**Background**

A firm that rents automation to electronics makers wants a six-axis collaborative robot arm on a floor stand, with a suction gripper for bare circuit-board panels. Today people carry these panels between process stations. Units change customers every few months, run two shifts, and get knocked in transport and by passing trolleys.

**Goals**

- Payload 5 kg, gripper included, at a reach of 920 mm from the shoulder axis. The tool mount must bear 100 N.
- Handle panels of 457 x 610 mm and up to 2 kg, between stations up to 120° apart and 500 to 750 mm above the floor. Panels must come off even when they cling to the gripper.
- Every joint turns at 150°/s or more.
- The arm must not drop when its supply fails.
- Operators teach positions by eye, so they must see the panel under the gripper.
- Any joint's electronics can be reached on site without taking the arm apart.

**Constraints**

- 600 units a year, at no more than 9,000 dollars each to make, without the control cabinet.
- The firm's cabinets supply 48 V DC and 600 W lasting. Stations supply air at 5 bar and vacuum at 0.6 bar below atmosphere.
- Other grippers must fit: tool mount to ISO 9409-1-50-4-M6.
- Arm sealed to IP54. Contact with people within ISO/TS 15066.
- No electrical lead may run outside the arm between its base and tool mount.
- Whole unit under 55 kg. The stand covers no more than 400 mm of floor across, and may be anchored to concrete.
- The maker has a general machine, sheet-metal, welding and assembly shop. Outside suppliers offer castings, forgings, extrusions, plastic and rubber mouldings, coatings, circuit boards, motors, gears and pneumatics.

# The design

## What the shoulder has to hold

Reach comes from 425 mm of upper arm, 392 of forearm and 106 of wrist: 923 mm. Stretched level, the 5 kg payload gives 5 x 9.81 x 0.923 = 45 N m at the shoulder. I estimate the forearm and wrists at 55 N m and the upper arm at 18, so the shoulder holds about 118 N m. With 100 N at the tool mount it sees about 165.

The gripper weighs about 2.5 kg, which leaves 2.5 for the panel.

## Two joint sizes, not one or three

| Option | Result |
|---|---|
| One size | Large modules in the wrists add about 7.5 kg near 0.86 m, or 63 N m. The shoulder then holds 181 N m, over its 140 rating. |
| Three sizes | A lighter elbow saves only a few N m at the shoulder, but needs another set of castings and spares. |
| Two sizes | Chosen: large for base, shoulder and elbow, small for the wrists. |

The cost limit favours two sizes, as each casting die and module then serves 1,800 joints a year.

## Gear and motor

Each joint is coaxial and hollow: output flange, gear, motor, brake, encoders, drive board. Three arcminutes of play in a planetary gear would move the tool 0.8 mm at full reach, so I buy strain wave units with crossed-roller bearings. At 3,000 rpm, a ratio of 101 gives 178°/s; one of 161 would give only 112.

| Axis | Held load, estimated | Rated / peak | Brake at the joint |
|---|---|---|---|
| Base | none when level | 140 / 204 N m | 2 x 101 = 202 N m |
| Shoulder | 118 N m | 140 / 204 | 202 |
| Elbow | 50 N m | 140 / 204 | 202 |
| Wrist 1 | 12 N m | 14 / 36 | 0.5 x 101 = 50 |
| Wrist 2 | 10 N m | 14 / 36 | 50 |
| Wrist 3 | near zero, load centred | 14 / 36 | 50 |

At 140 N m and 80% efficiency the large motor gives 140 / (101 x 0.8) = 1.73 N m. With a rotor 49 across and 30 long, the shear in the air gap is 1.73 / (π/2 x 0.049² x 0.030) = 15 kPa. I take 16 as the lasting limit of a closed, uncooled motor. That is a guess with little to spare, so the winding's heat at 140 N m has to be worked out, then measured, before release. A 25 mm stack would need 18.

The large output bearing is rated for 258 N m of tilt, above the 204 N m peak that the shoulder can put on the base joint.

## Links that survive being knocked

Outside flanges with bolt heads would catch sleeves and trolleys. Instead a socket slips over a spigot, one dowel clocks it, and a ring of button-head screws lies under a rubber band. The screws lean 8°, so they also draw the end faces together. The wide coupling holds at least 16 x (4.0 − 0.9) kN x 0.15 x 0.05 m = 370 N m of torque against the gear's peak of 204, where 0.9 kN a screw closes the fit.

The upper tube is 80 across with a 3.5 mm wall. At 204 N m its bending stress is 204,000 / 15,400 = 13 MPa.

## A stand that stays put

A free-standing foot would have to be about 480 mm across merely to balance 118 N m with a 50 kg unit (118 / 490 N = 0.24 m radius). That breaks the 400 limit, so a 320 mm foot takes four M12 floor anchors. The column is steel tube, 165.1 x 4.76; a solid one would weigh 69 kg alone.

The stand is 450 high. With the gripper level, its cups then work from about 430 to 850 mm above the floor. A 600 stand would start at 580 and miss the low stations.

## Holding panels, and letting go

Ten 20 mm bellows cups sit round the panel's edge on sprung holders. At 0.06 MPa over an 18 mm lip each holds 15 N, or 150 N together, against 40 N for a 2 kg panel at 2 g. Each cup arm slides 18 mm either way, which brings the side cups inside a 457 mm panel.

Clinging panels are pushed off by two air cylinders. Their 30 mm stroke carries the pads 5 mm past the free cups.

The frame is clear green acrylic, 10 thick, cut as an H so the operator sees past and through it. It needs no mould or die, which serves the cost limit. A laminate spacer leaves room under the wrist for the air fittings.

## Pieces and processes

| Pieces | Material | Process | What it asks of the shape |
|---|---|---|---|
| Joint housings, elbow bend | A356 | gravity die cast round a sand core, machined | cored hollows; stock on the seats |
| Base | A356 | sand cast, milled | stock on the milled faces |
| Caps | PC-ABS | injection moulded | draft; parted at the slanted rim |
| Bands, cap beads | NBR | transfer moulded | closed rings; the bands stretch on, the beads are bonded to the caps |
| Output flanges, cable tubes | 7075-T6 | turned | coaxial steps |
| Motor casings, bearing plates | 6061-T6 | turned, drilled | motor and bearing seats in one chucking |
| Rotor shafts | 42CrMo4 | turned, ground | seats that shrink toward the rear, so no bearing crosses a seal track |
| Arm tubes, tool body, tool flange | 6061-T6 | turned; tool parts anodised | no dies |
| Heat sinks | 6061-T6 | milled | two set-ups |
| Stand | S235 | sawn, laser cut, turned, welded | flat plates on a tube |
| Gripper frame, arms, pads | acrylic | laser cut | flat outlines |

Bought in: gears, frameless motors, brakes, bearings, encoder rings, seals, cup holders, cylinders and fittings.

## Leads inside, hoses outside

Power, stop lines and bus run from board to board through the hollow axes. A tube fixed to the output flange keeps them off the fast rotor and brings the output angle back to the board.

Five 6 mm air hoses can't follow them, since the wrist tubes have a 10 mm bore. They are strapped outside, with slack loops at stand, elbow and wrist. The price is reduced travel with the gripper on: the controller limits the base to 150° in all, the wrists to half a turn or less, and the reach to about 700 mm.

Brakes and gate drivers have supply lines of their own. When these open, a reservoir keeps the gate drivers alive for 0.1 s, so the motors still hold from the main line while the brakes engage, which should take 35 ms.

## Building and servicing it

Stator, shaft and brake are built into the motor casing, which slides into the housing. Gear, output flange and board follow. Joints and tubes are partly joined on the bench, then coupled from the base up, passing the leads through each link. A band closes each coupling; then come caps and gripper. In service, three screws release a cap and expose the drive board. Four screws release the gripper once its hoses are off.

## Check against the brief

| Target | Verdict |
|---|---|
| 5 kg at 920 mm | Met by estimate for the arm with other tools: 923 mm, every held load within its rating while the payload's centre lies within about 90 mm of the tool mount. Missed with the panel gripper on, whose travel limits leave 425 x sin 28° + 392 + 106 = 697 mm. The hose loops at stand and elbow must grow until the arm can stretch level with the gripper on; their lengths, and new limits that tie shoulder and elbow together to keep the gripper off stand and floor, have to be worked out, and longer loops catch more easily |
| 100 N at the tool mount | Met by estimate for short loads only: 165 N m at the shoulder and 17 at wrist 1 are over the ratings of 140 and 14, but under the peaks of 204 and 36; a lasting load has to rest on the brakes, which hold 202 and 50 |
| 457 x 610 panels, 2 kg | Met: 2.5 kg left for the panel; with the side arms slid in, the cups end 216 and 302 mm from its centre, inside its 228 and 305 |
| Stations 120° apart, 500 to 750 high | Met: 150°, about 430 to 850 |
| Clinging panels released | To be tested; pads pass the cups by 5 mm |
| 150°/s | Met: 178 on all six axes |
| No drop on power failure | Missed: the brakes exceed the held loads, but if the main line fails too, the arm may sag before they engage. Each drive board must let its brake in as soon as the main line fails, even while the brake's own line is live, and needs a second reservoir, on the main line, that feeds its motor until the brake holds; its size has to be worked out, and it takes room under the cap |
| Panel visible | To be tested with operators |
| Electronics reachable | Met: three cap screws |
| 9,000 dollars | Not costed; served by two joint sizes and a gripper frame without moulds or dies. A priced parts list for 600 a year has to be drawn up |
| 48 V, 600 W | Missed by 39 W: the controller lets the main line take 12.5 A, all 600 W, and the brake and gate lines add 0.81 A. Its limit must come down to 11.6 A, which slows a large joint slightly at full torque: one large motor at full rating and speed takes 1.73 x 314 = 543 W at its shaft and some 30 W in its winding, and the six released brakes 36 W, about 610 W in all |
| Station air and vacuum | Met: cylinders give about 45 N at 5 bar, cups 150 N together |
| ISO 9409-1-50-4-M6 | Met: four M6 on a 50 mm circle, 63 and 31.5 mm pilots, 6 mm dowel hole |
| IP54 | To be tested |
| ISO/TS 15066 | To be tested; contact is sensed from motor current and two encoders a joint. At 178°/s and full reach the tool moves at 2.9 m/s, so the speed allowed near people has to be worked out first |
| No outside electrical leads | Met: all run inside the joints and links |
| Under 55 kg | Met by estimate: about 48 |
| 400 mm of floor | Met: 320 |
| Two shifts, knocks | Not shown: gear and bearing life over the working cycle, and a trolley's blow on gears, couplings and anchors, have to be worked out |

Weak spots still open:

- Outside the gripper's travel limits the wrist hose loop is too short, and the upper arm can meet the stand. There are no hard stops, so the limits depend on the controller. They must be made safety-rated by a monitor that isn't in the model yet: in the control cabinet, apart from the motion program, it has to read both encoders of each joint, allow less speed the nearer a limit is, and open the brake and gate lines at once if a joint goes faster. The stopping travel that sets these speeds still has to be measured.
- A full turn twists the large joints' wires by 2,500°/m, where they bear 2,990, and the wrists' by 3,230, where they bear 3,440. Their life needs a test.
- The wrist encoder's set screw bears on 0.8 mm of tube and may dent it; a tightening torque that holds without a dent must be found.
- Some large output flanges may need fitting at their pilot and dowel, until the tolerances of both are worked out together.
- The transistor that feeds the gate drivers may run hot; its current must be measured on the first boards.
- The current limit of the tool sockets' electronic fuses is untried, and must be proved at 0.3 A a socket.
- Acrylic charges up, so this gripper is for bare panels only.

The model that follows is still without the changes I ask for against power failure, for the monitor, for the current limit and for reach. The first three hold up its release, as people work beside the arm, and so do the stopping travel and the winding's heat until they are measured; the one for reach holds up only the panel gripper.

design.py (build123d, millimetres) builds the pieces and their assembly, and ends with product, the parts list, where each made piece names the folder of its shop programs. Its other words: bodies: what moves as one, the first standing still; joins: how the copies of a body hold; joints: a tree, each at 0 in the pose drawn; stops: copies that meet at the end of a range; couples: gears, screws, belts and cables; springs: their two ends; order: each copy with the way it comes from, and how far; show: about six seconds of the product at work; stands: false if it is held, hung or bolted down; mounted: what a wall, door or bench holds; yearly: how many are made in a year; spec: the ratings, loads, sizes and flows of such a product; drives: what moves each axis; tools: tool points with their payload; harnesses: wires and cables with their ends, holds and runs, cut to length. Part 1 of 4:

FILE: design.py
"""Six-axis collaborative arm (5 kg, 920 mm) on its pedestal, with a suction frame for circuit boards."""

from collections import namedtuple
from functools import cache
from math import asin, cos, pi, radians, sin, sqrt, tan
from types import SimpleNamespace as Sizes

from build123d import *


# ---------------------------------------------------------------- links and pose
UPPER_ARM = 425
FOREARM = 392
YAW = 120  # the shoulder axis, from +X
LEAN = 17  # the upper arm, back from upright
RISE = 7  # the forearm, above level
SEAM = 1  # between two links that turn on each other
FIT = 0.04  # play of a pilot in its bore
SLIP = 0.05  # play of a spigot in its socket
PRESS = 0.06  # interference of a cable tube in its reamed seat
DOWEL_GRIP = DOWEL_PLAY = 0.02  # of a dowel in the piece that holds it, and in the one that it locates
BOND = 0.02  # play of a seat that takes retaining compound
LEAD_IN = 0.5
SEAL_LEAD = 20  # degrees of the cones that lead a lip or a bearing onto its seat, DIN 3760

# ---------------------------------------------------------------- standard fasteners
PITCH = {2: 0.4, 2.5: 0.45, 3: 0.5, 4: 0.7, 5: 0.8, 6: 1, 8: 1.25}
CLEARANCE = {2: 2.4, 2.5: 2.9, 3: 3.4, 4: 4.5, 5: 5.5, 6: 6.6, 8: 9}
CAP_HEAD = {2: (3.8, 1.5), 2.5: (4.5, 2), 3: (5.5, 2.5), 4: (7, 3), 5: (8.5, 4), 6: (10, 5), 8: (13, 6)}  # ISO 4762: head, key
BUTTON_HEAD = {3: (5.7, 1.65, 2), 4: (7.6, 2.2, 2.5)}  # ISO 7380: head, height, key
SUNK_HEAD = 2.24  # ISO 10642: head over thread
SUNK_BY = 0.3
BASE_WASHER = ARM_WASHER = STEM_WASHER = 1.6
DISC_SHEET, DISC_FITTED = 1.5, 1.8  # DIN 6796 for M6, 2 high when free
FITTING_WASHER, SPRING_WASHER, EARTH_LUG = 0.8, 0.5, 0.8

# ---------------------------------------------------------------- couplings
# A socket slips over a spigot; a rubber band hides the ring of screws
# The spigot centres the two links, and one dowel in an open slot clocks them. The screws lie in clearance holes and locate nothing: they clamp the socket
# on the spigot and, as they lean, draw the end faces together. Class 10.9; M4 at 3.2 N m (4 kN), M3 at 1.3 N m (2.2 kN); the faces are bare and dry.
# Closing the play takes up to 0.9 kN a screw. At a friction of 0.15 the couplings then hold 460, 400 and 80 N m of torque, and stay shut to 430, 380 and 85 N m of bending.
WIDE = Sizes(name="Wide", d=114, seat=109, width=12, socket=100, cast_bore=97, spigot_bore=84, screw=4, screws=16, dowel=5, dowel_length=8, dowel_depth=4.5)
MEDIUM = Sizes(name="Medium", d=98, seat=94, width=12, socket=85, cast_bore=82, spigot_bore=73, screw=4, screws=16, dowel=4, dowel_length=6, dowel_depth=3)
NARROW = Sizes(name="Narrow", d=78, seat=74, width=10, socket=67, cast_bore=64, spigot_bore=54, screw=3, screws=10, dowel=4, dowel_length=6, dowel_depth=3.5)
COUPLING_SCREW, COUPLING_THREAD, SCREW_LEAN, HEAD_PLAY, FLAT_RUN_OUT = 8, 7.5, 8, 0.6, 4.5
CLOCK_Z, CLOCK_PLAY, CLOCK_SLOT = 4, 0.1, 7  # the dowel's distance from the end faces, its play in the slot, and the slot's depth
BAND_STRETCH, BAND_SQUEEZE = 0.02, 0.12  # of its seat and of its width

# ---------------------------------------------------------------- joints
# A joint's z runs from its output seam to its cap, its x out through the side port.
# LARGE serves J1 to J3 and SMALL serves J4 to J6. Everything from "bore" on is inside
Round = namedtuple("Round", "bore d width")
BRIDGE_ANGLE, BRIDGE_R = 135, 38.5  # the row of power transistors on the large drive board
LARGE = Sizes(
    name="Large", d=116, port=WIDE, port_z=67, port_x=76, blend=(5, 24, 16),
    rim_z=118, rim_slope=20, bead=4, bead_proud=1.5,
    top=154, crown=2, cap_round=12, cap_draft=3, cap_wall=2.5, cap_circle=92, cap_phase=90, boss_z=92,
    bore=110.5, room=106, window=40,
    output_z=7, flange_z=-4, collar=104, collar_z=4, output_pilot=67, output_circle=76, output_screw=4, output_length=20, output_screws=16,
    dowel=4, tube=19, tube_bore=16, tube_flat=0.5,
    spline_d=85, race_d=110, race_z=16, race_vee=4, brim=3.5, plate_z=41, pitch_d=64, wave_width=10,
    ring_circle=102, ring_screw=4, ring_length=40, ring_screws=12,
    casing_z=44, shoulder_z=48, shoulder=14, casing_d=84, plate_pilot=82, rear_z=94, rear_wall=10,
    shaft_bore=20, head=37.5, wave_circle=31, wave_screw=3, wave_length=12,
    nose_seal=Round(22, 28, 4), seal=Round(35, 42, 4), front=Round(30, 42, 7), rear=Round(25, 37, 7),
    stator_d=80, stator_bore=50, stator_z=48, stack=30, winding=5, rotor_bore=29, shrink=0.1, lead_r=36, lead_hole=8,
    brake_d=68, brake_height=16, hub_d=30, brake_circle=61, rear_screw=3, brake_length=25, pillar=25, pillar_circle=76, pillar_phase=60,
    encoder_d=35, pole=1.5, board_d=102, motor_notch=76, bundle=5, arch=26, motor_wire="AWG16 PTFE", motor_amps=10,
    tails={"J1": 40, "J2": 50, "J3": 48, "J4": 52, "J5": 112, "J6": 62, "J7": 40, "J8": 76},
    sockets={"J1": (25, 290), "J2": (24, 226), "J3": (28, 29), "J4": (31, -28), "J5": (26, BRIDGE_ANGLE), "J6": (42, 256), "J7": (25, 256), "J8": (37, 78)})
SMALL = Sizes(
    name="Small", d=80, port=NARROW, port_z=45, port_x=60, blend=(4, 18, 14),
    rim_z=80, rim_slope=21, bead=3.5, bead_proud=1.2,
    top=120, crown=1.5, cap_round=7, cap_draft=1.5, cap_wall=2, cap_circle=63, cap_phase=60, boss_z=61,
    bore=74, room=72, window=30,
    output_z=6, flange_z=-3, collar=70, collar_z=3, output_pilot=37, output_circle=44, output_screw=3, output_length=16, output_screws=8,
    dowel=3, tube=12, tube_bore=10, tube_flat=0.2,
    spline_d=50, race_d=70, race_z=12, race_vee=3, brim=3, plate_z=29.5, pitch_d=36, wave_width=7,
    ring_circle=64, ring_screw=3, ring_length=30, ring_screws=8,
    casing_z=32, shoulder_z=35, shoulder=8, casing_d=57, rear_z=65, rear_wall=8,
    shaft_bore=13, head=25, wave_circle=20.5, wave_screw=2, wave_length=8,
    nose_seal=Round(15, 21, 4), seal=Round(24, 30, 4), front=Round(20, 27, 4), rear=Round(17, 26, 5),
    stator_d=50, stator_bore=31, stator_z=39, stack=13, winding=3.5, rotor_bore=19, shrink=0.08, lead_r=23, lead_hole=7,
    brake_d=45, brake_height=13, hub_d=20, brake_circle=40, rear_screw=2.5, brake_length=20, pillar=22, pillar_circle=51, pillar_phase=30,
    encoder_d=30, pole=1.28, board_d=70, motor_notch=90, bundle=3.5, arch=25, motor_wire="AWG22 PTFE", motor_amps=2,
    tails={"J1": 32, "J2": 40, "J3": 44, "J4": 44, "J5": 72, "J6": 52},
    sockets={"J1": (21, 296), "J2": (19.5, 100), "J3": (21, 60), "J4": (26.5, -30), "J5": (28, 116), "J6": (22, 248)})
# shrink: the stator's interference, about half of which is left at 80 C. front, rear: the rotor's bearings. pole: of the encoders' outer track.
# sockets: radius and angle on the drive board. J1: power and stop lines through the axis; J2: its bus; J3, J4: the same through the port;
# J5: motor; J6: brake; J7: fused power for the wrists, which the elbow uses in place of J1; J8: the winding's thermistor.
# tails: free lengths of the leads to them; arch: their height above the board.
TAB_SHEET, TAB_WIDTH, TAB_WAIST, TAB_HEEL, TAB_REACH, TAB_HEIGHT, TAB_BEND = 0.91, 6, 3.5, 3.2, 6, 17, 1
TIE_ROOM, TIE_Z, TAB_TIE_Z = 3, 20, 13.5  # for a cable tie 2.5 wide; its height on a bracket and on a tab
PILOT_HEIGHT, BRIM_PILOT, PLATE_PILOT = 2, 1.5, 2  # output flange in circular spline; bearing plate in flexspline, and in motor casing
FLEX_WALL = 0.7
BRIM_CORD, OUTPUT_CORD, GROOVE_DEPTH, GROOVE_WIDTH = 1.5, 1, 0.75, 1.35  # O-rings, and their grooves in cords
TUBE_COLLAR, SHAFT_FLAT, SHAFT_SHOULDER, ENCODER_SCREW = 0.8, 0.7, 2.2, (2, 6)
SPRING_ROOM = 1
WINDING_ROOM, CASING_ROUND = 1, 2  # room at the large motor's end windings; radius in its casing's corner, which backs the pillars' tapped holes
DOWEL_LENGTH = 10
BOARD = 1.6
ENCODER_HEIGHT, OUTPUT_RING_HEIGHT, ENCODER_LIP, ENCODER_SHIM, ENCODER_SCREW_ANGLE = 4.5, 6.5, 1, 0.3, 195
SENSOR_HEIGHT, AIR_GAP, POLE_PAIRS, TRACK_PITCH = 0.9, 0.4, 32, 3.6
PILLAR_STUD, CAP_PILLAR = 6, 50
MOTOR_LEAD_ANGLE, BRAKE_LEAD_ANGLE = 90, 240
BEAD_SQUEEZE = 0.75
WELL_D, WELL_FLOOR = 6.6, 2
BRACKET_WALL, BRACKET_WIDTH, BRACKET_RISE, BRACKET_OFF, BRACKET_BOSS, BRACKET_SCREW, BRACKET_PEG = 2.5, 6, 9, 3, 12, 20, 2
# The large boards' six transistors stand in a row over a heat sink, which leads their heat to the motor casing and the housing
SINK_BORE, SINK_D, SINK_ARC, SINK_WIDTH, SINK_EAR, SINK_SCREW_ANGLE, SINK_BOSS, SINK_BOSS_R = 69, 100, 76, 35, 3, 33, 6.5, 46.5
GAP_PAD, GAP_PAD_WIDTH, GAP_PAD_SQUEEZE = 1, 8, 0.2

# ---------------------------------------------------------------- tubes and elbow bend
TUBE_D, TUBE_BORE, UPPER_FLARE, FORE_FLARE = 80, 73, 24, 66
SLEEVE_D, SLEEVE_LAP, SLEEVE_COLLAR, GLUE_LINE = 74, 25, 2, 0.05
SLEEVE_PIN, SLEEVE_PIN_LENGTH, SLEEVE_PIN_ANGLES = 4, 6, (135, 225)  # flush in the side toward the wrist; they clock the sleeve while its glue sets
FLARE_LAND = 2
BEND_OFFSET, BEND_REACH, BEND_WALL = 67, 76, 4.5

# ---------------------------------------------------------------- pedestal and base
PEDESTAL = 450  # its whole height, from the floor to the arm's base
TOP_D, TOP_PLATE = 230, 25.4
COLUMN_D, COLUMN_WALL = 165.1, 4.76
FOOT_D, FOOT_PLATE, ANCHOR_CIRCLE, ANCHOR_HOLE, VENT_D = 320, 12.7, 270, 14, 40
BASE_D, BASE_HEIGHT, BASE_RIM, BASE_NECK = 182, 54, 21, 40
BASE_FLAT, BASE_BOSS, BASE_POCKET_FLOOR, BASE_POCKET_ROUND = 82, 72, 14, 10
BOSS_SLOPE = 3  # of the connector boss's top, so that a driver passes to the coupling screws
BASE_CIRCLE, BASE_SCREW = 154, 8
BASE_DOWEL, BASE_DOWEL_LENGTH, BASE_DOWEL_PROUD, DOWEL_SLOT = 8, 12, 3, 10  # too low for a tilted base to wedge on them
LEDGE_BORE, LEDGE_TOP, LEDGE_CIRCLE = 74, 10, 85
COVER_D, COVER, COVER_RECESS, GASKET, GASKET_SQUEEZE = 100, 2.66, 4, 1, 0.2
CLIP_BORE, CLIP_WALL, CLIP_WIDTH, CLIP_REACH = 4.8, 1, 8, 10
SOCKET_Z, SOCKET_THREAD, SOCKET_HEX, SOCKET_NUT, PLUG_D, PLUG_END = 22, 25, 36, 7, 28, 64
PLUG_FLUTES, SADDLE_D, SADDLE_WIDTH, SADDLE_SCREWS = 24, 19, 8, 24

# ---------------------------------------------------------------- tool end, along the z of J6
BUTTON_Z, BUTTON_THREAD, TOOL_SOCKET_THREAD = -20, 12, 8
SPOT_DEPTH, SPOT_RIM = 0.9, 2  # flat seats for the sealing rings of button and sockets
BUTTON_ANGLE = -70  # from the x of the suction frame
TOOL_SOCKET_ANGLES = (BUTTON_ANGLE - 90, BUTTON_ANGLE + 90)
LIGHT_TOP, LIGHT_BOTTOM, LIGHT_D = -39, -44, 80
LIGHT_GAP, LIGHT_SEAL, LIGHT_CORD, LIGHT_SEAL_ROOM = 0.1, 68, 1, 0.8
TOOL_BORE, TOOL_LEDGE, TOOL_LEDGE_BORE, TOOL_CIRCLE, TOOL_PILOT, LIGHT_SLOT = 66, 6, 52, 59, 1.5, 12
TOOL_BOARD_D, TOOL_BOARD_CIRCLE, TOOL_BOARD_LIFT = 50, 43, 0.5
TOOL_FACE = -60
# ISO 9409-1-50-4-M6
ISO_PILOT, ISO_HEIGHT, ISO_RECESS, ISO_DEPTH, ISO_CIRCLE, ISO_SCREW, ISO_DOWEL = 63, 6.5, 31.5, 6.2, 50, 6, 6

# ---------------------------------------------------------------- suction frame
ADAPTER_HEIGHT = 41
# At each end of the adapter the pilot enters before the dowels; the frame's two dowels let it on one way only
ADAPTER_PILOT, ADAPTER_DOWEL_LENGTH, ADAPTER_DOWEL_PROUD = 6, 12, 3
FRAME_PILOT, FRAME_DOWEL_PROUD, FRAME_DOWEL_CIRCLE, FRAME_DOWEL_ANGLES = 8, 5, 46, (0, 165)
CLAMP_D, CLAMP_BORE, CLAMP = 68, 32, 4.76
FRAME = 10
FRAME_TOP = TOOL_FACE - ADAPTER_HEIGHT
FRAME_X, FRAME_Y, RAIL, WEB_Y, WEB_ROUND = 158, 215, 62, 75, 70
ARM_WIDTH, ARM_REACH, ARM_END, ARM_SLOT = 20, 92, 12, 36
END_CUP, SIDE_CUP = (110, 292), (224, 141)
STEM_THREAD, STEM_ABOVE, STEM_BELOW, STEM_HEX, STEM_HEAD, CUP_D, CUP_HEIGHT = 8, 22, 47, 12, 3, 20, 17
PLUNGER_D, PLUNGER_STOP, PLUNGER_FOOT, PLUNGER_COLLAR, PLUNGER_BARB, PLUNGER_STROKE, PLUNGER_WIRE = 4, 5, 13, 1.5, 7, 10, 0.5
HOSE_D, HOSE_BORE = 6, 4
PUSHER_AT, PUSHER_SIDE, PUSHER_HEIGHT, PUSHER_BORE, PUSHER_ROD, PUSHER_STROKE, PUSHER_HOLES = (138, -100), 25, 66, 12, 6, 30, 17
PAD_DROP, PAD_SIDE, PAD_HEIGHT, PAD_THREAD = 47, 22, 12, 5
MANIFOLD_X, MANIFOLD_SIDE, MANIFOLD_LENGTH, MANIFOLD_PITCH, MANIFOLD_HOLES = 48, 16, 76, 13, 62
TEE_Y, TEE_D, TEE_LENGTH = -66, 12, 34
TRUNK_D, TRUNK_TIE_X = 16.5, -66
ELBOW_LOOP, WRIST_LOOP = 530, 700
PEDESTAL_LOOP = 1400
STRAP, STRAP_WIDTH, STRAP_TILT = 1, 4.8, 30
UPPER_STRAP, FORE_STRAP = (65, 120), (8, 116)  # angle round the tube, and distance along it


# ================================================================ sizes that follow
for joint in (LARGE, SMALL):
    joint.shaft_end = joint.rear.bore - 1
    joint.pilot_end = joint.output_z + PILOT_HEIGHT
    joint.tube_stop = joint.pilot_end - joint.nose_seal.width
    joint.nose_z = joint.tube_stop + TUBE_COLLAR + 0.5
    joint.cam_z = joint.pilot_end + 1
    joint.cam_bore = joint.nose_seal.bore + 0.5
    joint.wave_seat_z = joint.cam_z + joint.wave_screw + SUNK_BY
    joint.wave_end = joint.cam_z + joint.wave_width
    joint.brim_z = joint.plate_z - joint.brim
    joint.brim_bore = joint.spline_d + 1
    joint.brim_seal = joint.brim_bore + 3
    joint.plate_end = joint.casing_z + PLATE_PILOT
    joint.coil_in, joint.coil_out = joint.stator_bore + 2, joint.stator_d - 4
    joint.front_bearing_z = joint.plate_end - joint.front.width
    joint.seal_z = joint.front_bearing_z - 2 - joint.seal.width
    joint.rear_bearing_z = joint.rear_z - joint.rear_wall
    joint.hub_z = joint.rear_z + 1
    joint.brake_top = joint.rear_z + joint.brake_height
    joint.board_z = joint.rear_z + joint.pillar
    joint.board_top = joint.board_z + BOARD
    joint.motor_ring_z = joint.board_z - SENSOR_HEIGHT - AIR_GAP - ENCODER_HEIGHT
    joint.output_ring_z = joint.board_top + SENSOR_HEIGHT + AIR_GAP
    joint.tube_end = joint.output_ring_z + OUTPUT_RING_HEIGHT - ENCODER_LIP - ENCODER_SHIM
    joint.sensor_r = round(POLE_PAIRS * joint.pole / pi - TRACK_PITCH / 2, 1)
    joint.port_lead_r = joint.brake_circle / 2 + TAB_REACH + joint.bundle / 2
    joint.bracket = Pos(0, 0, joint.board_top) * Rot(0, 0, joint.pillar_phase - 60)
    joint.peg = Pos(-joint.encoder_d / 2 - 1.5 - BRACKET_PEG / 2, 0)
    joint.lead_gap = (joint.casing_d + joint.room) / 4
    joint.well_z = joint.boss_z + CAP_PILLAR
    joint.rim = Pos(0, 0, joint.rim_z) * Rot(0, -joint.rim_slope, 0)
    joint.port_face = Pos(joint.port_x, 0, joint.port_z) * Rot(0, 90, 0)
SMALL.plate_pilot = SMALL.stator_d
WINDING_GROOVE = (LARGE.coil_in - 2 * WINDING_ROOM, LARGE.coil_out + 2 * WINDING_ROOM, LARGE.stator_z - LARGE.winding - WINDING_ROOM)  # in the large bearing plate: bore, diameter, floor
UPPER_LENGTH = UPPER_ARM - 2 * LARGE.port_x
FORE_LENGTH = FOREARM - BEND_REACH - SMALL.port_x - SLEEVE_COLLAR
BEND_FACE = Pos(BEND_REACH, 0, -BEND_OFFSET) * Rot(0, 90, 0)
BASE_FACE = Pos(0, 0, BASE_HEIGHT)
SOCKET_FACE = Pos(0, -BASE_FLAT, SOCKET_Z) * Rot(90, 0, 0)
ACROSS_SEAM = Pos(0, 0, -SEAM)
SINK = Pos(0, 0, LARGE.rear_z) * Rot(0, 0, BRIDGE_ANGLE)
SINK_TOP = LARGE.pillar - GAP_PAD + GAP_PAD_SQUEEZE
SINK_POST = Pos(SINK_BOSS_R, 0, LARGE.pillar)

BASE = Pos(0, 0, PEDESTAL)
J1 = BASE * BASE_FACE * Pos(0, 0, SEAM) * Rot(0, 0, YAW)
J2 = J1 * LARGE.port_face * Pos(0, 0, SEAM) * Rot(0, 0, 180 + LEAN)
J3 = J2 * Pos(UPPER_ARM, 0, 0) * Rot(0, 0, 180)
BEND = J3 * ACROSS_SEAM * Rot(0, 0, 90 - LEAN + RISE)
J4 = BEND * Pos(FOREARM, 0, SMALL.port_z - BEND_OFFSET) * Rot(0, 180, 0)
J5 = J4 * ACROSS_SEAM * Rot(0, 0, 180 + RISE) * SMALL.port_face.inverse()
J6 = J5 * ACROSS_SEAM * Rot(0, 0, 90) * SMALL.port_face.inverse()
TOOL = Pos(J6.position)
PLATE = TOOL * Pos(0, 0, FRAME_TOP)
LARGE.places, SMALL.places = (J1, J2, J3), (J4, J5, J6)


# ================================================================ features
# A hole enters along the -z of its place. kind: "plain", "ream", "seat" (reamed down to the floor that stops its dowel) or "tap".
# A blind tapped hole is drilled 3 pitches deeper.
Bore = namedtuple("Bore", "place d depth kind blind sink pitch", defaults=("plain", False, 0, None))
UP = (Align.CENTER, Align.CENTER, Align.MIN)
DOWN = (Align.CENTER, Align.CENTER, Align.MAX)
FLIP = Rot(180, 0, 0)


def tapped(places, d, depth, blind=False, pitch=None):
    return [Bore(place, d, depth, "tap", blind, 0, pitch or PITCH[d]) for place in places]


def clear(places, screw, depth, sink=0):
    return [Bore(place, CLEARANCE[screw], depth, sink=sink) for place in places]


def reamed(places, d, depth, blind=False, sink=0):
    return [Bore(place, d, depth, "ream", blind, sink) for place in places]


def first_drill(hole):
    """Diameter and depth of the drill that goes before the tap or reamer."""
    if hole.kind == "tap":
        return round(hole.d - hole.pitch + 0.001, 2 if hole.d < 3 else 1), hole.depth + 3 * hole.pitch * hole.blind
    if hole.kind in ("ream", "seat"):
        return round(hole.d - 0.2, 1), hole.depth + (hole.blind and hole.kind == "ream")
    return hole.d, hole.depth


def drill(holes):
    for hole in holes:
        with Locations(hole.place):
            Cylinder(hole.d / 2, hole.depth, align=DOWN, mode=Mode.SUBTRACT)
            if hole.blind:
                d, depth = first_drill(hole)
                Cylinder(d / 2, depth, align=DOWN, mode=Mode.SUBTRACT)
        if hole.sink:
            with Locations(hole.place * Pos(0, 0, 0.1)):
                Cone(hole.d / 2 - 0.2, hole.sink / 2 + 0.1, (hole.sink - hole.d) / 2 + 0.3, align=DOWN, mode=Mode.SUBTRACT)


def circle(d, z, count, phase=0, facing=Location()):
    return [Rot(0, 0, phase + 360 * k / count) * Pos(d / 2, 0, z) * facing for k in range(count)]


def radial(d, z, count, phase=None):
    return circle(d, z, count, 180 / count if phase is None else phase, Rot(0, 90, 0))


def half_section(*corners):
    """A lathe profile through corners (diameter, z); a third number chamfers that corner, or rounds it if negative."""
    with BuildSketch(Plane.XZ, mode=Mode.PRIVATE) as section:
        with BuildLine():
            Polyline([(c[0] / 2, c[1]) for c in corners], close=True)
        make_face()
        for d, z, size in (c for c in corners if len(c) == 3):
            corner = section.vertices().sort_by_distance((d / 2, z, 0))[0]
            if size > 0:
                chamfer(corner, size)
            else:
                fillet(corner, -size)
    return section.sketch


def turn(*corners, mode=Mode.ADD):
    return revolve(half_section(*corners), Axis.Z, mode=mode)


def ring(bore, d, z0, z1, mode=Mode.ADD):
    return turn((bore, z0), (d, z0), (d, z1), (bore, z1), mode=mode)


def hexagon(across, z0, z1, mode=Mode.ADD):
    with BuildSketch(Plane.XY.offset(z0), mode=Mode.PRIVATE) as outline:
        RegularPolygon(across / 2, 6, major_radius=False)
    return extrude(outline.sketch, z1 - z0, mode=mode)


def plain_ring(bore, d, z0, z1):
    with BuildPart() as part:
        ring(bore, d, z0, z1)
    return part.part


def coupling_screws(c, face=Location(), depth=None):
    """The screws of a socket whose mouth is at face and looks along its +z: their heads' seats, or the places at this depth under the band."""
    depth = BUTTON_HEAD[c.screw][1] + SUNK_BY if depth is None else depth
    return [face * place * Rot(0, SCREW_LEAN, 0) * Pos(0, 0, -depth) for place in radial(c.seat, -c.width / 2, c.screws)]


def clock_place(c, face=Location()):
    return face * radial(c.socket, -CLOCK_Z, 1, 0)[0]


def socket_holes(c, face):
    return clear(coupling_screws(c, face), c.screw, (c.seat - c.socket) / 2 - BUTTON_HEAD[c.screw][1] + 0.5)


def spigot_holes(c, face):
    wall = (c.socket - c.spigot_bore) / 2 + 0.5
    return (tapped(coupling_screws(c, face, (c.seat - c.socket) / 2 - 0.2), c.screw, min(COUPLING_THREAD, wall), COUPLING_THREAD < wall)
            + [Bore(clock_place(c, face), c.dowel - DOWEL_GRIP, c.dowel_depth, "seat", True)])


def flat_foot(c):
    """The middle of the lower edge of a screw head's flat that looks along x, and the flat's length."""
    length = BUTTON_HEAD[c.screw][0] + HEAD_PLAY
    return (Rot(0, 0, -180 / c.screws) * coupling_screws(c)[0] * Pos(length / 2, 0)).position, length


def socket_room(c):
    """With the slot for the dowel, and a leaning flat for each screw's head."""
    foot, length = flat_foot(c)
    with BuildPart(mode=Mode.PRIVATE) as room:
        turn((0, 0), (c.socket + 2 * LEAD_IN, 0), (c.socket, -LEAD_IN), (c.socket, -c.width - 0.5), (0, -c.width - 0.5))
        Box(c.d / 2, c.dowel + CLOCK_PLAY, CLOCK_SLOT, align=(Align.MIN, Align.CENTER, Align.MAX))
        with BuildSketch(Plane.XY.offset(foot.Z)):
            with PolarLocations(foot.X + FLAT_RUN_OUT, c.screws, 180 / c.screws):
                SlotCenterToCenter(length, 2 * FLAT_RUN_OUT, rotation=90)
        extrude(amount=1 - foot.Z, taper=SCREW_LEAN)
    return room.part


# ================================================================ joint: holes
def ring_screws(s, z):
    return circle(s.ring_circle, z, s.ring_screws, 180 / s.ring_screws, FLIP)


def output_screws(s, z):
    return circle(s.output_circle, z, s.output_screws, 180 / s.output_screws, FLIP)


def cap_screws(s, z):
    return circle(s.cap_circle, z, 3, s.cap_phase)


def wave_screws(s, z):
    return circle(s.wave_circle, z, 4, 45, FLIP)


def board_screws(s, z):
    return circle(s.pillar_circle, z, 3, s.pillar_phase)


def brake_screws(s, z):
    return circle(s.brake_circle, z, 3)


def sink_screws(z):
    return [circle(LARGE.pillar_circle, z, 1, side * SINK_SCREW_ANGLE)[0] for side in (-1, 1)]


def board_holes(s):
    return board_screws(s, s.board_z) + [SINK * SINK_POST] * (s is LARGE)


def bracket_screw(s):
    return Pos(-s.pillar_circle / 2, 0, BRACKET_BOSS)


def housing_holes(s):
    thread = min(s.race_z + s.ring_length - s.shoulder_z + 1.2, s.shoulder + 0.2)
    return (tapped(ring_screws(s, s.shoulder_z), s.ring_screw, thread, thread < s.shoulder) + tapped(cap_screws(s, s.boss_z), 3, PILLAR_STUD + 1, True)
            + socket_holes(s.port, s.port_face))


def output_flange_holes(s):
    plate = s.output_z - s.flange_z
    return (clear(output_screws(s, s.flange_z), s.output_screw, plate) + reamed(circle(s.output_circle, s.flange_z, 1, 0, FLIP), s.dowel - DOWEL_GRIP, plate)
            + spigot_holes(s.port, ACROSS_SEAM))


def bearing_plate_holes(s):
    return clear([place * FLIP for place in ring_screws(s, s.casing_z)], s.ring_screw, s.casing_z - s.plate_z)


def motor_casing_holes(s):
    blind = board_screws(s, s.rear_z) + [SINK * place for place in sink_screws(0) if s is LARGE]
    return (clear(ring_screws(s, s.casing_z), s.ring_screw, s.shoulder_z - s.casing_z)
            + tapped(brake_screws(s, s.rear_z), s.rear_screw, s.rear_wall) + tapped(blind, s.rear_screw, PILLAR_STUD + 1, True))


def lead_hole(s):
    return Bore(circle(2 * s.lead_r, s.rear_z, 1, MOTOR_LEAD_ANGLE)[0], s.lead_hole, s.rear_wall + 2)


def spline_holes(s):
    return tapped(output_screws(s, s.output_z), s.output_screw, s.flange_z + s.output_length - s.output_z + 1.5)


def rotor_shaft_holes(s):
    return tapped(wave_screws(s, s.wave_end), s.wave_screw, s.wave_seat_z + s.wave_length - s.wave_end + 1, True)


def encoder_screw(s, d):
    return radial(d, s.output_ring_z + ENCODER_HEIGHT / 2, 1, ENCODER_SCREW_ANGLE)


def encoder_hole(s):
    return tapped(encoder_screw(s, s.encoder_d), ENCODER_SCREW[0], (s.encoder_d - s.tube) / 2 + 0.5)


# ================================================================ joint: made pieces
@cache
def branch(barrel_d, branch_d, length, blend):
    """The side branch along +X. It flows into the barrel by a blend that is narrow in the crotch and wide on the flanks."""
    big, small, (crotch, on_barrel, on_branch) = barrel_d / 2, branch_d / 2, blend
    rows = []
    for angle in (2 * pi * k / 48 - pi / 2 for k in range(48)):
        y, z, flank = small * cos(angle), small * sin(angle), cos(angle) ** 2
        corner = Vector(sqrt(big**2 - y**2), y, z)
        start = corner + Vector(crotch + on_branch * flank, 0, 0)
        around = asin(0.99 * cos(angle))
        end = Vector((big - 0.3) * cos(around), (big - 0.3) * sin(around), (small + crotch + on_barrel * flank) * sin(angle))
        curve = [start * (1 - t) ** 2 + corner * 2 * t * (1 - t) + end * t**2 for t in (0, 0.33, 0.67, 1)]
        rows.append([Vector(length, y, z), *curve, Vector(0, 0.9 * end.Y, end.Z)])
    loops = [Wire(Edge.make_spline(list(loop), periodic=True, parameters=list(range(49)))) for loop in zip(*rows)]
    skins = [Shell.make_loft(loops[:2], True), Shell.make_loft(loops[1:5]), Shell.make_loft(loops[4:], True)]
    return Solid(Shell([Face(loops[0]), Face(loops[-1]), *(face for skin in skins for face in skin.faces())])).fix()


def housing_branch(s):
    return Pos(0, 0, s.port_z) * branch(s.d, s.port.d, s.port_x - s.port.width, s.blend)


def housing_room(s, stock=0, beyond=1):
    """The hollow of a housing: front bore, shoulder, rear bore with three bosses, cable window and port."""
    behind = s.shoulder_z + s.shoulder
    with BuildPart(mode=Mode.PRIVATE) as room:
        with Locations(s.port_face * Pos(0, 0, beyond)):
            Cylinder(s.port.cast_bore / 2, s.port_x + beyond - 0.36 * s.d, align=DOWN)
        Cylinder(s.d / 2, s.top, align=UP, rotation=(0, 0, 180), mode=Mode.SUBTRACT)
        with BuildSketch(Plane.YZ):
            height = s.port_z + 0.43 * s.port.cast_bore - behind - 1
            with Locations((0, behind + 1 + height / 2)):
                RectangleRounded(s.window, height, 8)
        extrude(amount=s.d / 2 + 2)
        turn((0, -beyond), (s.bore - 2 * stock, -beyond), (s.bore - 2 * stock, s.shoulder_z - stock), (s.casing_d - 2 * stock, s.shoulder_z - stock),
             (s.casing_d - 2 * stock, behind), (s.room, behind, -2), (s.room, s.top + beyond - 10), (0, s.top + beyond - 10))
        with BuildSketch(Plane.XY.offset(behind + 5.5)):
            with PolarLocations(s.casing_d / 2 + 10, 3, s.cap_phase):
                SlotCenterToCenter(12, 7)
            Circle(s.d / 2 - 1, mode=Mode.INTERSECT)
        extrude(amount=s.boss_z + stock - behind - 5.5, mode=Mode.SUBTRACT)
    return room.part


def housing(s):
    with BuildPart() as part:
        Cylinder(s.d / 2, s.top, align=UP, rotation=(0, 0, 180))
        add(housing_branch(s))
        with Locations(s.port_face):
            Cylinder(s.port.seat / 2, s.port.width + 1, align=DOWN)
            add(socket_room(s.port), mode=Mode.SUBTRACT)
        split(bisect_by=Plane(s.rim), keep=Keep.BOTTOM)
        add(housing_room(s), mode=Mode.SUBTRACT)
        Cone(s.bore / 2 + LEAD_IN, s.bore / 2 - LEAD_IN, 2 * LEAD_IN, align=UP, mode=Mode.SUBTRACT)
        drill(housing_holes(s))
    return part.part


def cap_dome(s, inset=0):
    """The drafted, crowned form of a cap, running on below its rim."""
    foot_z = s.rim_z - s.d / 2 * tan(radians(s.rim_slope))
    radius, edge_z = s.d / 2 - 0.2 - inset, s.top - s.crown - inset
    edge = (radius - (edge_z - foot_z) * tan(radians(s.cap_draft)), edge_z)
    with BuildPart(mode=Mode.PRIVATE) as dome:
        with BuildSketch(Plane.XZ) as section:
            with BuildLine():
                Polyline((0, s.top - inset), (0, foot_z), (radius, foot_z), edge)
                TangentArc((0, s.top - inset), edge, tangent=(1, 0))
            make_face()
            fillet(section.vertices().sort_by_distance((*edge, 0))[0], s.cap_round - inset)
        revolve(axis=Axis.Z)
    return dome.part


def cap_room(s):
    with BuildPart(mode=Mode.PRIVATE) as room:
        add(cap_dome(s, s.cap_wall))
        with Locations(cap_screws(s, s.well_z)):
            Cone(WELL_D / 2 + 1, WELL_D / 2 + 1.3, 12, align=UP, mode=Mode.SUBTRACT)
    return room.part


def cap_rim(s):
    return Plane(s.rim).offset(s.bead - BEAD_SQUEEZE)


def cap_wells(s):
    hole, floor = CLEARANCE[3], s.well_z + WELL_FLOOR
    with BuildPart(mode=Mode.PRIVATE) as well:
        turn((0, s.well_z), (hole, s.well_z), (hole, floor), (WELL_D - 0.6, floor), (WELL_D, floor + 10), (0, floor + 10))
    return [place * well.part for place in cap_screws(s, 0)]


def cap(s):
    with BuildPart() as part:
        add(cap_dome(s))
        add(cap_room(s), mode=Mode.SUBTRACT)
        split(bisect_by=cap_rim(s), keep=Keep.TOP)
        add(cap_wells(s), mode=Mode.SUBTRACT)
    return part.part


def cap_bead(s):
    """The soft rubber bead (40 Shore A) between the slanted rims of housing and cap, at its free thickness."""
    stretch = 1 / cos(radians(s.rim_slope))
    with BuildPart() as part:
        with BuildSketch():
            Ellipse((s.d / 2 + s.bead_proud) * stretch, s.d / 2 + s.bead_proud)
        extrude(amount=s.bead)
        fillet(part.edges().filter_by(GeomType.ELLIPSE), s.bead_proud)
        with BuildSketch():
            Ellipse((s.room / 2 + 0.5) * stretch, s.room / 2 + 0.5)
        extrude(amount=s.bead, mode=Mode.SUBTRACT)
    return part.part


def seam_band(c):
    """At its free size: it grips its seat, seals at both edges, and at a turning seam presses the slide ring on the housing."""
    bore, over = round(c.seat * (1 - BAND_STRETCH) - 0.05, 1), round(c.width * BAND_SQUEEZE / 2, 1)
    with BuildPart() as part:
        turn((bore, -c.width - over), (c.d, -c.width - over, -1), (c.d, over, -1), (bore, over))
    return part.part


def slide_ring(s):
    """It turns with the band that presses it, and slides on the end face of the housing."""
    with BuildPart() as part:
        turn((s.collar, 0.1 - SEAM), (s.port.d, 0.1 - SEAM), (s.port.d, 0), (s.bore - 0.2, 0), (s.bore - 0.2, s.collar_z, 0.3), (s.collar, s.collar_z))
    return part.part


def output_flange(s):
    """It closes the reducer's grease room, and carries the cable tube and the seal on the rotor shaft's nose."""
    c, end = s.port, -SEAM - s.port.width
    with BuildPart() as part:
        turn((s.tube, s.flange_z), (c.spigot_bore, s.flange_z), (c.spigot_bore, end, LEAD_IN), (c.socket - SLIP, end, LEAD_IN), (c.socket - SLIP, -SEAM),
             (s.collar - 0.2, -SEAM), (s.collar - 0.2, s.collar_z, LEAD_IN), (s.spline_d, s.collar_z), (s.spline_d, s.output_z), (s.output_pilot - FIT, s.output_z),
             (s.output_pilot - FIT, s.pilot_end, 0.3), (s.nose_seal.d, s.pilot_end, 0.3), (s.nose_seal.d, s.tube_stop), (s.tube, s.tube_stop, 0.3))
        drill(output_flange_holes(s))
    return part.part


def cable_tube(s):
    """Keeps the leads off the rotor shaft, and brings the output angle back to the drive board. It has a rounded mouth, and a flat for the encoder ring's screw."""
    stop, mouth = s.tube_stop, (s.tube - s.tube_bore) / 2 - 0.4
    with BuildPart() as part:
        turn((s.tube_bore, s.flange_z, -mouth), (s.tube + PRESS, s.flange_z, 0.3), (s.tube + PRESS, stop), (s.tube + 2, stop), (s.tube + 2, stop + TUBE_COLLAR),
             (s.tube, stop + TUBE_COLLAR), (s.tube, s.tube_end, 0.3), (s.tube_bore, s.tube_end, 0.2))
        with Locations((s.tube / 2 - s.tube_flat, 0, s.output_ring_z)):
            Box(2, s.tube, OUTPUT_RING_HEIGHT, align=(Align.MIN, Align.CENTER, Align.MIN), mode=Mode.SUBTRACT)
    return part.part


def bearing_plate(s):
    """Centres the reducer on the motor casing, and carries the lip seal and the front bearing. The large motor's end winding lies in a groove round the bearing."""
    hub, face, seal_end, web = s.seal.d + 3, s.plate_z - BRIM_PILOT, s.seal_z + s.seal.width, s.front.d - 2
    with BuildPart() as part:
        turn((s.seal.d, s.seal_z, 0.3), (hub, s.seal_z, 0.3), (hub, face), (s.brim_bore - FIT, face, 0.3), (s.brim_bore - FIT, s.plate_z), (s.race_d, s.plate_z),
             (s.race_d, s.casing_z), (s.plate_pilot - FIT, s.casing_z), (s.plate_pilot - FIT, s.plate_end, 0.3), (s.front.d + BOND, s.plate_end, 0.3),
             (s.front.d + BOND, s.front_bearing_z), (web, s.front_bearing_z), (web, seal_end), (s.seal.d, seal_end))
        if s is LARGE:
            ring(*WINDING_GROOVE, s.plate_end, Mode.SUBTRACT)
        drill(bearing_plate_holes(s))
    return part.part


def motor_casing(s):
    """Its outside is under size by what the stator widens it. The large one's mouth is stepped for the bearing plate's pilot."""
    stop, floor, d = s.stator_z + s.stack, s.rear_bearing_z + s.rear.width + SPRING_ROOM, s.casing_d - FIT - s.shrink
    corner, mouth = (s.stator_d - 2, s.rear_bearing_z), []
    if s is LARGE:
        step_z = s.plate_end + 0.3
        corner, mouth = (*corner, -CASING_ROUND), [(s.stator_d, step_z + (s.plate_pilot - s.stator_d) / 2), (s.plate_pilot, step_z)]
    with BuildPart() as part:
        turn((s.plate_pilot, s.casing_z, LEAD_IN), (s.race_d, s.casing_z), (s.race_d, s.shoulder_z, LEAD_IN), (d, s.shoulder_z),
             (d, s.rear_z, LEAD_IN), (ball_circle(s.rear), s.rear_z), (ball_circle(s.rear), floor), (s.rear.d, floor), (s.rear.d, s.rear_bearing_z, LEAD_IN),
             corner, (s.stator_d - 2, stop), (s.stator_d, stop), *mouth)
        drill(motor_casing_holes(s) + [lead_hole(s)])
    return part.part


def cone_length(step):
    """Of a lead-in over this step in diameter."""
    return round(step / 2 / tan(radians(SEAL_LEAD)), 1)


def ground_seats(s):
    """Diameter, start and end of the tracks of both seals and the seats of both bearings."""
    track_end = s.front_bearing_z - cone_length(s.seal.bore - s.front.bore - SHAFT_SHOULDER)
    return [(s.nose_seal.bore, s.nose_z + cone_length(0.8), s.cam_z - 0.5), (s.seal.bore, s.seal_z - 1, track_end),
            (s.front.bore + 0.01, s.front_bearing_z, s.plate_end), (s.rear.bore + 0.01, s.rear_bearing_z, s.rear_bearing_z + s.rear.width)]


def rotor_shaft(s, stock=0):
    """The wave generator is bolted to its head. Behind the head each seat is smaller than the last, so that no bearing passes over a seal's track."""
    nose, track, front, rear = ([(d + stock, z0), (d + stock, z1)] for d, z0, z1 in ground_seats(s))
    pilot, rotor_seat, hub_seat, end = s.cam_bore - 0.02, s.rotor_bore - 0.06, s.shaft_end - FIT, s.motor_ring_z + ENCODER_HEIGHT - ENCODER_LIP
    with BuildPart() as part:
        turn((s.shaft_bore, s.nose_z), (s.nose_seal.bore - 0.8, s.nose_z), *nose, (pilot, s.cam_z), (pilot, s.wave_end), (s.head, s.wave_end, 0.3), (s.head, s.seal_z - 1),
             *track, (s.front.bore + SHAFT_SHOULDER, s.front_bearing_z), *front, (rotor_seat, s.plate_end + cone_length(s.front.bore - s.rotor_bore)),
             (rotor_seat, s.rear_bearing_z, 0.3), *rear, (hub_seat, s.rear_bearing_z + s.rear.width + cone_length(s.rear.bore - s.shaft_end)),
             (hub_seat, end, 0.3), (s.shaft_bore, end))
        with Locations(circle(s.shaft_end - 2 * SHAFT_FLAT, s.hub_z, 2)):
            Box(2, s.shaft_end, end - s.hub_z, align=(Align.MIN, Align.CENTER, Align.MIN), mode=Mode.SUBTRACT)
        drill(rotor_shaft_holes(s))
    return part.part


def rotor_spacer(s):
    """Between the front bearing's inner ring and the bonded rotor."""
    d, mouth, bore = s.front.bore + SHAFT_SHOULDER, s.front.bore + 0.2, s.rotor_bore + 0.1
    with BuildPart() as part:
        turn((mouth, 0), (d, 0), (d, s.plate_end - s.stator_z), (bore, s.plate_end - s.stator_z), (bore, -cone_length(mouth - bore)))
    return part.part


def board_notches(s):
    """Angle, radius to the centre of the round inner end, and width of the notches for the cap pillars and for the leads from port, motor and brake."""
    return ([(s.cap_phase + 120 * k, s.cap_circle / 2, 8) for k in range(3)]
            + [(0, s.port_lead_r, 11), (s.motor_notch, s.board_d / 2 - 4, 6), (BRAKE_LEAD_ANGLE, s.board_d / 2 - 3, 5)])


def drive_board(s):
    with BuildPart() as part:
        with BuildSketch():
            Circle(s.board_d / 2)
            Circle(s.tube / 2 + 0.5, mode=Mode.SUBTRACT)
            for angle, radius, width in board_notches(s):
                with PolarLocations(radius + 10, 1, angle):
                    SlotCenterToCenter(20, width, mode=Mode.SUBTRACT)
            with Locations([Pos(0, 0, -s.board_z) * place for place in board_holes(s)]):
                Circle(s.rear_screw / 2 + 0.1, mode=Mode.SUBTRACT)
            with Locations(Pos(0, 0, -s.board_top) * s.bracket * s.peg):
                Circle(BRACKET_PEG / 2 + 0.1, mode=Mode.SUBTRACT)
        extrude(amount=BOARD)
    return part.part


def bracket_hole(s):
    with BuildPart(mode=Mode.PRIVATE) as hole:
        with Locations(bracket_screw(s)):
            Cone(CLEARANCE[s.rear_screw] / 2 - 0.1, CLEARANCE[s.rear_screw] / 2 + 0.05, BRACKET_BOSS, align=DOWN)
    return hole.part


def cable_bracket(s):
    """A screw and a peg hold it on the board. Its web bridges the encoder to a post beside the axis; the tie goes through a closed eye behind the post."""
    w, heel, toe = BRACKET_WALL, -s.pillar_circle / 2, -s.encoder_d / 2 - 1
    back, top = -BRACKET_OFF - w, TIE_Z + TIE_ROOM / 2 + w
    with BuildPart() as part:
        with BuildSketch(Plane.XZ):
            Polygon((heel, 0), (toe, 0), (toe, BRACKET_RISE), (back, BRACKET_RISE), (back, top), (back - 2 * w, top), (heel + BRACKET_WIDTH, BRACKET_BOSS),
                    (heel, BRACKET_BOSS), align=None)
            fillet(vertices().sort_by_distance((toe, BRACKET_RISE, 0))[0], 1)
            with Locations((back - w / 2, TIE_Z)):
                Rectangle(w, TIE_ROOM, mode=Mode.SUBTRACT)
        extrude(amount=w / 2, both=True)
        with BuildSketch(Plane.XY.offset(BRACKET_RISE)):
            with Locations((back + w / 2, 0)):
                RectangleRounded(w, BRACKET_WIDTH, 1)
        extrude(amount=top - BRACKET_RISE)
        with Locations((heel, 0)):
            Cylinder(s.rear_screw / 2 + 2, BRACKET_BOSS, align=UP)
        with Locations(s.peg):
            Cylinder(BRACKET_PEG / 2, BOARD, align=DOWN)
        chamfer(part.edges().group_by(Axis.Z)[0], 0.3)
        add(bracket_hole(s), mode=Mode.SUBTRACT)
    return part.part


SINK_HOLES = clear(sink_screws(SINK_EAR), 3, SINK_EAR) + tapped([SINK_POST], 3, 8, True)


def make_heat_sink():
    """It stands round the brake, screwed to the motor casing on heat paste. Its boss carries the board, and sets the squeeze of the pad."""
    with BuildPart() as part:
        with BuildSketch() as outline:
            Polygon((0, 0), *(Vector(SINK_D, 0).rotate(Axis.Z, side * SINK_ARC / 2) for side in (-1, 1)), align=None)
            Circle(SINK_D / 2, mode=Mode.INTERSECT)
            Circle(SINK_BORE / 2, mode=Mode.SUBTRACT)
            fillet([corner for corner in outline.vertices() if abs(corner.Y) > 1], 1.5)
        extrude(amount=SINK_TOP)
        with Locations([(0, side * SINK_WIDTH, SINK_EAR) for side in (-1, 1)]):
            Box(SINK_D, SINK_WIDTH, SINK_TOP, align=UP, mode=Mode.SUBTRACT)
        with Locations(SINK_POST):
            Cylinder(SINK_BOSS / 2, GAP_PAD, align=DOWN)
        drill(SINK_HOLES)
    return part.part


def make_thermal_pad():
    """At its free thickness."""
    with BuildPart() as part:
        Box(GAP_PAD_WIDTH, SINK_WIDTH, GAP_PAD, align=UP)
    return part.part


def make_tie_tab():
    """Sits under a brake screw, and under a screw of the tool end; the leads' tie lies in the waist of its upright, under a head."""
    with BuildPart() as part:
        with BuildSketch(Plane.XZ) as section:
            outer = TAB_REACH + TAB_SHEET
            Polygon((-TAB_HEEL, 0), (outer, 0), (outer, TAB_HEIGHT), (TAB_REACH, TAB_HEIGHT), (TAB_REACH, TAB_SHEET), (-TAB_HEEL, TAB_SHEET), align=None)
            fillet(section.vertices().sort_by_distance((TAB_REACH, TAB_SHEET, 0))[0], TAB_BEND)
            fillet(section.vertices().sort_by_distance((outer, 0, 0))[0], TAB_BEND + TAB_SHEET)
        extrude(amount=TAB_WIDTH / 2, both=True)
        Hole(CLEARANCE[3] / 2)
        with BuildSketch(Plane.YZ):
            with Locations([(side * (TAB_WAIST + TAB_WIDTH) / 2, TAB_TIE_Z) for side in (-1, 1)]):
                RectangleRounded(TAB_WIDTH, TIE_ROOM, 0.4)
        extrude(amount=outer, mode=Mode.SUBTRACT)
    return part.part


# ================================================================ joint: bought units
# The reducer is the hat type: the flexspline's brim and the bearing's outer ring stand in the housing, and the circular spline turns the output.
def vee(s, d):
    """The crossed rollers' track"""
    middle = (s.race_z + s.brim_z) / 2
    return [(d, middle - s.race_vee), (d + 2 * s.race_vee, middle), (d, middle + s.race_vee)]


def output_race(s):
    with BuildPart() as part:
        turn((s.race_d, s.brim_z), (s.race_d, s.race_z, 0.3), (s.spline_d, s.race_z), *vee(s, s.spline_d), (s.spline_d, s.brim_z))
        drill(clear(ring_screws(s, s.race_z), s.ring_screw, s.brim_z - s.race_z))
    return part.part


def circular_spline(s):
    """With the inner ring of the output bearing."""
    d, teeth, back = s.spline_d - 0.06, s.pitch_d + 0.6, s.brim_z - 1
    groove, floor = s.output_pilot + 2 * GROOVE_WIDTH * OUTPUT_CORD, s.output_z + GROOVE_DEPTH * OUTPUT_CORD
    with BuildPart() as part:
        turn((groove, s.output_z), (d, s.output_z, 0.3), *vee(s, d), (d, back), (teeth + 3, back), (teeth + 3, s.wave_end + 1), (teeth, s.wave_end + 1),
             (teeth, s.pilot_end + 0.5), (s.output_pilot, s.pilot_end + 0.5), (s.output_pilot, floor), (groove, floor))
        drill(spline_holes(s) + reamed(circle(s.output_circle, s.output_z, 1, 0, FLIP), s.dowel + DOWEL_PLAY, DOWEL_LENGTH / 2 + 1))
    return part.part

def flexspline(s):
    """Toothed sleeve, diaphragm and brim."""
    bore, diaphragm = s.pitch_d - 2 * FLEX_WALL, s.brim_z + FLEX_WALL
    with BuildPart() as part:
        turn((bore, s.cam_z), (s.pitch_d, s.cam_z), (s.pitch_d, s.brim_z), (s.race_d, s.brim_z), (s.race_d, s.plate_z, 0.3), (s.brim_bore, s.plate_z),
             (s.brim_bore, diaphragm), (bore, diaphragm))
        ring(s.brim_seal, s.brim_seal + 2 * GROOVE_WIDTH * BRIM_CORD, s.plate_z - GROOVE_DEPTH * BRIM_CORD, s.plate_z, Mode.SUBTRACT)
        drill(clear(ring_screws(s, s.brim_z), s.ring_screw, s.brim))
    return part.part


def wave_generator(s):
    d = s.pitch_d - 2 * FLEX_WALL - 0.2
    with BuildPart() as part:
        turn((s.cam_bore, s.cam_z), (d, s.cam_z), (d, s.wave_end, LEAD_IN), (s.cam_bore, s.wave_end, LEAD_IN))
        with Locations(wave_screws(s, s.cam_z)):
            CounterBoreHole(CLEARANCE[s.wave_screw] / 2, CAP_HEAD[s.wave_screw][0] / 2 + 0.2, s.wave_seat_z - s.cam_z)
    return part.part


def stator(s):
    z0, z1, coil_in, coil_out = s.stator_z, s.stator_z + s.stack, s.coil_in, s.coil_out
    with BuildPart() as part:
        turn((s.stator_bore, z0), (coil_in, z0), (coil_in, z0 - s.winding, -1.5), (coil_out, z0 - s.winding, -1.5), (coil_out, z0), (s.stator_d + s.shrink, z0),
             (s.stator_d + s.shrink, z1, 0.3), (coil_out, z1), (coil_out, z1 + s.winding, -1.5), (coil_in, z1 + s.winding, -1.5), (coil_in, z1), (s.stator_bore, z1))
    return part.part


def rotor(s):
    with BuildPart() as part:
        turn((s.rotor_bore, s.stator_z), (s.stator_bore - 1, s.stator_z), (s.stator_bore - 1, s.stator_z + s.stack), (s.rotor_bore, s.stator_z + s.stack, 0.3))
    return part.part


def brake(s):
    """Coil body, armature and pressure plate as released; the board's pillars and the motor's leads pass outside it."""
    disc_z = s.brake_top - 4
    with BuildPart() as part:
        ring(s.hub_d + 1, s.brake_d, s.rear_z, s.brake_top)
        ring(s.hub_d, s.brake_circle - 5, disc_z - 0.15, disc_z + 2.15, Mode.SUBTRACT)
        drill(clear(brake_screws(s, s.brake_top), s.rear_screw, s.brake_height))
    return part.part


def brake_disc(s):
    """Two flats in the hub's bore carry the torque."""
    disc_z = s.brake_top - 4
    with BuildPart() as part:
        with BuildSketch(Plane.XY.offset(s.hub_z), mode=Mode.PRIVATE) as bore:
            Circle(s.shaft_end / 2)
            Rectangle(s.shaft_end - 2 * SHAFT_FLAT + FIT, s.shaft_end, mode=Mode.INTERSECT)
        ring(0, s.hub_d, s.hub_z, s.brake_top)
        ring(0, s.brake_circle - 6, disc_z, disc_z + 2)
        extrude(bore.sketch, s.brake_height, mode=Mode.SUBTRACT)
    return part.part


def ball_circle(b):
    return (b.bore + b.d) / 2


def ball_track(b, play=0):
    """Where the two rings of a bearing part"""
    d, middle = b.bore + (b.d - b.bore) / 3 + play, b.width / 2
    return [(d, 0), (d, middle - 1.2), (d + 2.4, middle), (d, middle + 1.2), (d, b.width)]


def bearing_inner(b):
    with BuildPart() as part:
        turn((b.bore, b.width, 0.3), (b.bore, 0, 0.3), *ball_track(b))
    return part.part


def bearing_outer(b):
    with BuildPart() as part:
        turn((b.d, b.width, 0.3), (b.d, 0, 0.3), *ball_track(b, 0.06))
    return part.part


def wave_washer(s):
    """Three waves, drawn 0.2 into the rear bearing: it preloads both rotor bearings. The bonded front bearing takes the reducer's thrust."""
    sheet, height = 0.3, SPRING_ROOM + 0.2
    angles = [2 * pi * k / 36 for k in range(36)]
    rims = [Edge.make_spline([(d / 2 * cos(a), d / 2 * sin(a), SPRING_ROOM - (height - sheet) * sin(1.5 * a) ** 2) for a in angles], periodic=True)
            for d in (ball_circle(s.rear), s.rear.d - 0.4)]
    with BuildPart() as part:
        add(Solid.extrude(Face.make_surface_from_curves(*rims), (0, 0, -sheet)))
    return part.part


def shaft_seal(shaft, d, width):
    with BuildPart() as part:
        turn((d + 0.1, 0), (d + 0.1, width, 0.3), (shaft + 1.5, width), (shaft - 0.2, 0.8), (shaft + 1.4, 0.5), (shaft + 2.8, width - 1), (d - 2, width - 1), (d - 2, 0))
    return part.part


# Each encoder ring is a steel carrier with two magnet tracks, of 32 and 31 pole pairs, on the face toward its sensor; together they give the absolute angle.
# Their field falls to a third every half millimetre, so that under 0.5% of it reaches the other ring's sensor, behind the board.
def motor_encoder_ring(s):
    """Its lip stops on the end of the shaft, and sets the air gap."""
    bore, stop = s.shaft_end, ENCODER_HEIGHT - ENCODER_LIP
    with BuildPart() as part:
        turn((bore, 0, 0.3), (s.encoder_d, 0), (s.encoder_d, ENCODER_HEIGHT), (s.shaft_bore, ENCODER_HEIGHT), (s.shaft_bore, stop), (bore, stop))
    return part.part


def output_encoder_ring(s):
    """Its lip, rounded for the leads, stops on a shim on the tube's end, which sets the air gap. A set screw on the tube's flat keeps the joint's zero.

    Two opposite sensors read it. A sideways shift of the tube adds to one angle what it takes from the other, and the controller takes their mean.
    """
    z0, stop, z1 = s.output_ring_z, s.tube_end + ENCODER_SHIM, s.output_ring_z + OUTPUT_RING_HEIGHT
    with BuildPart() as part:
        turn((s.tube + FIT, z0, 0.3), (s.encoder_d, z0), (s.encoder_d, z1), (s.tube_bore, z1, -0.8), (s.tube_bore, stop), (s.tube + FIT, stop))
        drill(encoder_hole(s))
    return part.part


def o_ring(bore, cord):
    with BuildPart() as part:
        Torus((bore + cord) / 2, cord / 2)
    return part.part


def cap_screw(d, length):
    head, key = CAP_HEAD[d]
    with BuildPart() as part:
        turn((0, -length), (d, -length), (d, 0), (head, 0), (head, d, d / 10), (0, d))
        hexagon(key, 0.45 * d, d, Mode.SUBTRACT)
    return part.part


def sunk_screw(d, length):
    with BuildPart() as part:
        turn((0, -length), (d, -length), (d, (1 - SUNK_HEAD) * d / 2), (SUNK_HEAD * d, 0), (0, 0))
        hexagon(d / 2 + 0.5, -0.45 * d, 0, Mode.SUBTRACT)
    return part.part


def set_screw(d, length):
    with BuildPart() as part:
        Cylinder(d / 2, length, align=DOWN)
        hexagon(d / 2, -1.5, 0, Mode.SUBTRACT)
    return part.part


def dowel(d, length):
    with BuildPart() as part:
        turn((0, 0), (d, 0, 0.3), (d, length, 0.3), (0, length))
    return part.part


def button_screw(d, length):
    head, height, key = BUTTON_HEAD[d]
    with BuildPart() as part:
        with BuildSketch(Plane.XZ):
            with BuildLine():
                rim, crown = (head / 2, 0.15 * height), (0.62 * key, height)
                Polyline(crown, (0, height), (0, -length), (d / 2, -length), (d / 2, 0), (head / 2, 0), rim)
                RadiusArc(crown, rim, head / 2)
            make_face()
        revolve(axis=Axis.Z)
        hexagon(key, 0.35 * height, height, Mode.SUBTRACT)
    return part.part


def nut(d, across, height, with_insert=0):
    with BuildPart() as part:
        hexagon(across, 0, height)
        if with_insert:
            turn((0, height), (0.94 * across, height), (0.8 * across, with_insert), (0, with_insert))
        Hole(d / 2)
    return part.part


def pillar(d, length):
    with BuildPart() as part:
        hexagon(d + 2, 0, length)
        Cylinder(d / 2, PILLAR_STUD, align=DOWN)
        drill(tapped([Pos(0, 0, length)], d, 8))
    return part.part


# ================================================================ links
UPPER_ENDS = (Location(), Pos(0, 0, UPPER_LENGTH) * FLIP)
UPPER_TUBE_HOLES = [hole for end in UPPER_ENDS for hole in spigot_holes(WIDE, end)]
SLEEVE_PINS = [radial(TUBE_D, -SLEEVE_LAP / 2, 1, angle)[0] for angle in SLEEVE_PIN_ANGLES]
FOREARM_TUBE_HOLES = spigot_holes(MEDIUM, Location()) + reamed([Pos(0, 0, FORE_LENGTH) * pin for pin in SLEEVE_PINS], SLEEVE_PIN + DOWEL_PLAY, (TUBE_D - SLEEVE_D) / 2 + 0.5)
FOREARM_SLEEVE_HOLES = spigot_holes(NARROW, Pos(0, 0, SLEEVE_COLLAR) * Rot(0, 180, 0)) + reamed(SLEEVE_PINS, SLEEVE_PIN - DOWEL_GRIP, SLEEVE_PIN_LENGTH + 0.5)
ELBOW_BEND_HOLES = socket_holes(WIDE, Location()) + socket_holes(MEDIUM, BEND_FACE)


def flared_end(c, flare, length, d=TUBE_D, bore=TUBE_BORE):
    """A spigot, its shoulder at z = 0, a hollow flare, and the tube up to length."""
    with BuildPart(mode=Mode.PRIVATE) as end:
        with BuildSketch(Plane.XZ):
            with BuildLine():
                spigot, mouth = (c.socket - SLIP) / 2, c.spigot_bore / 2
                Polyline((d / 2, flare), (d / 2, length), (bore / 2, length), (bore / 2, 8), (mouth, 0), (mouth, -c.width), (spigot - LEAD_IN, -c.width),
                         (spigot, LEAD_IN - c.width), (spigot, 0), (c.d / 2, 0), (c.d / 2, FLARE_LAND))
                TangentArc((d / 2, flare), (c.d / 2, FLARE_LAND), tangent=(0, -1))
            make_face()
        revolve(axis=Axis.Z)
    return end.part


def make_upper_tube():
    half = flared_end(WIDE, UPPER_FLARE, UPPER_LENGTH / 2)
    with BuildPart() as part:
        with Locations(*UPPER_ENDS):
            add(half)
        drill(UPPER_TUBE_HOLES)
    return part.part
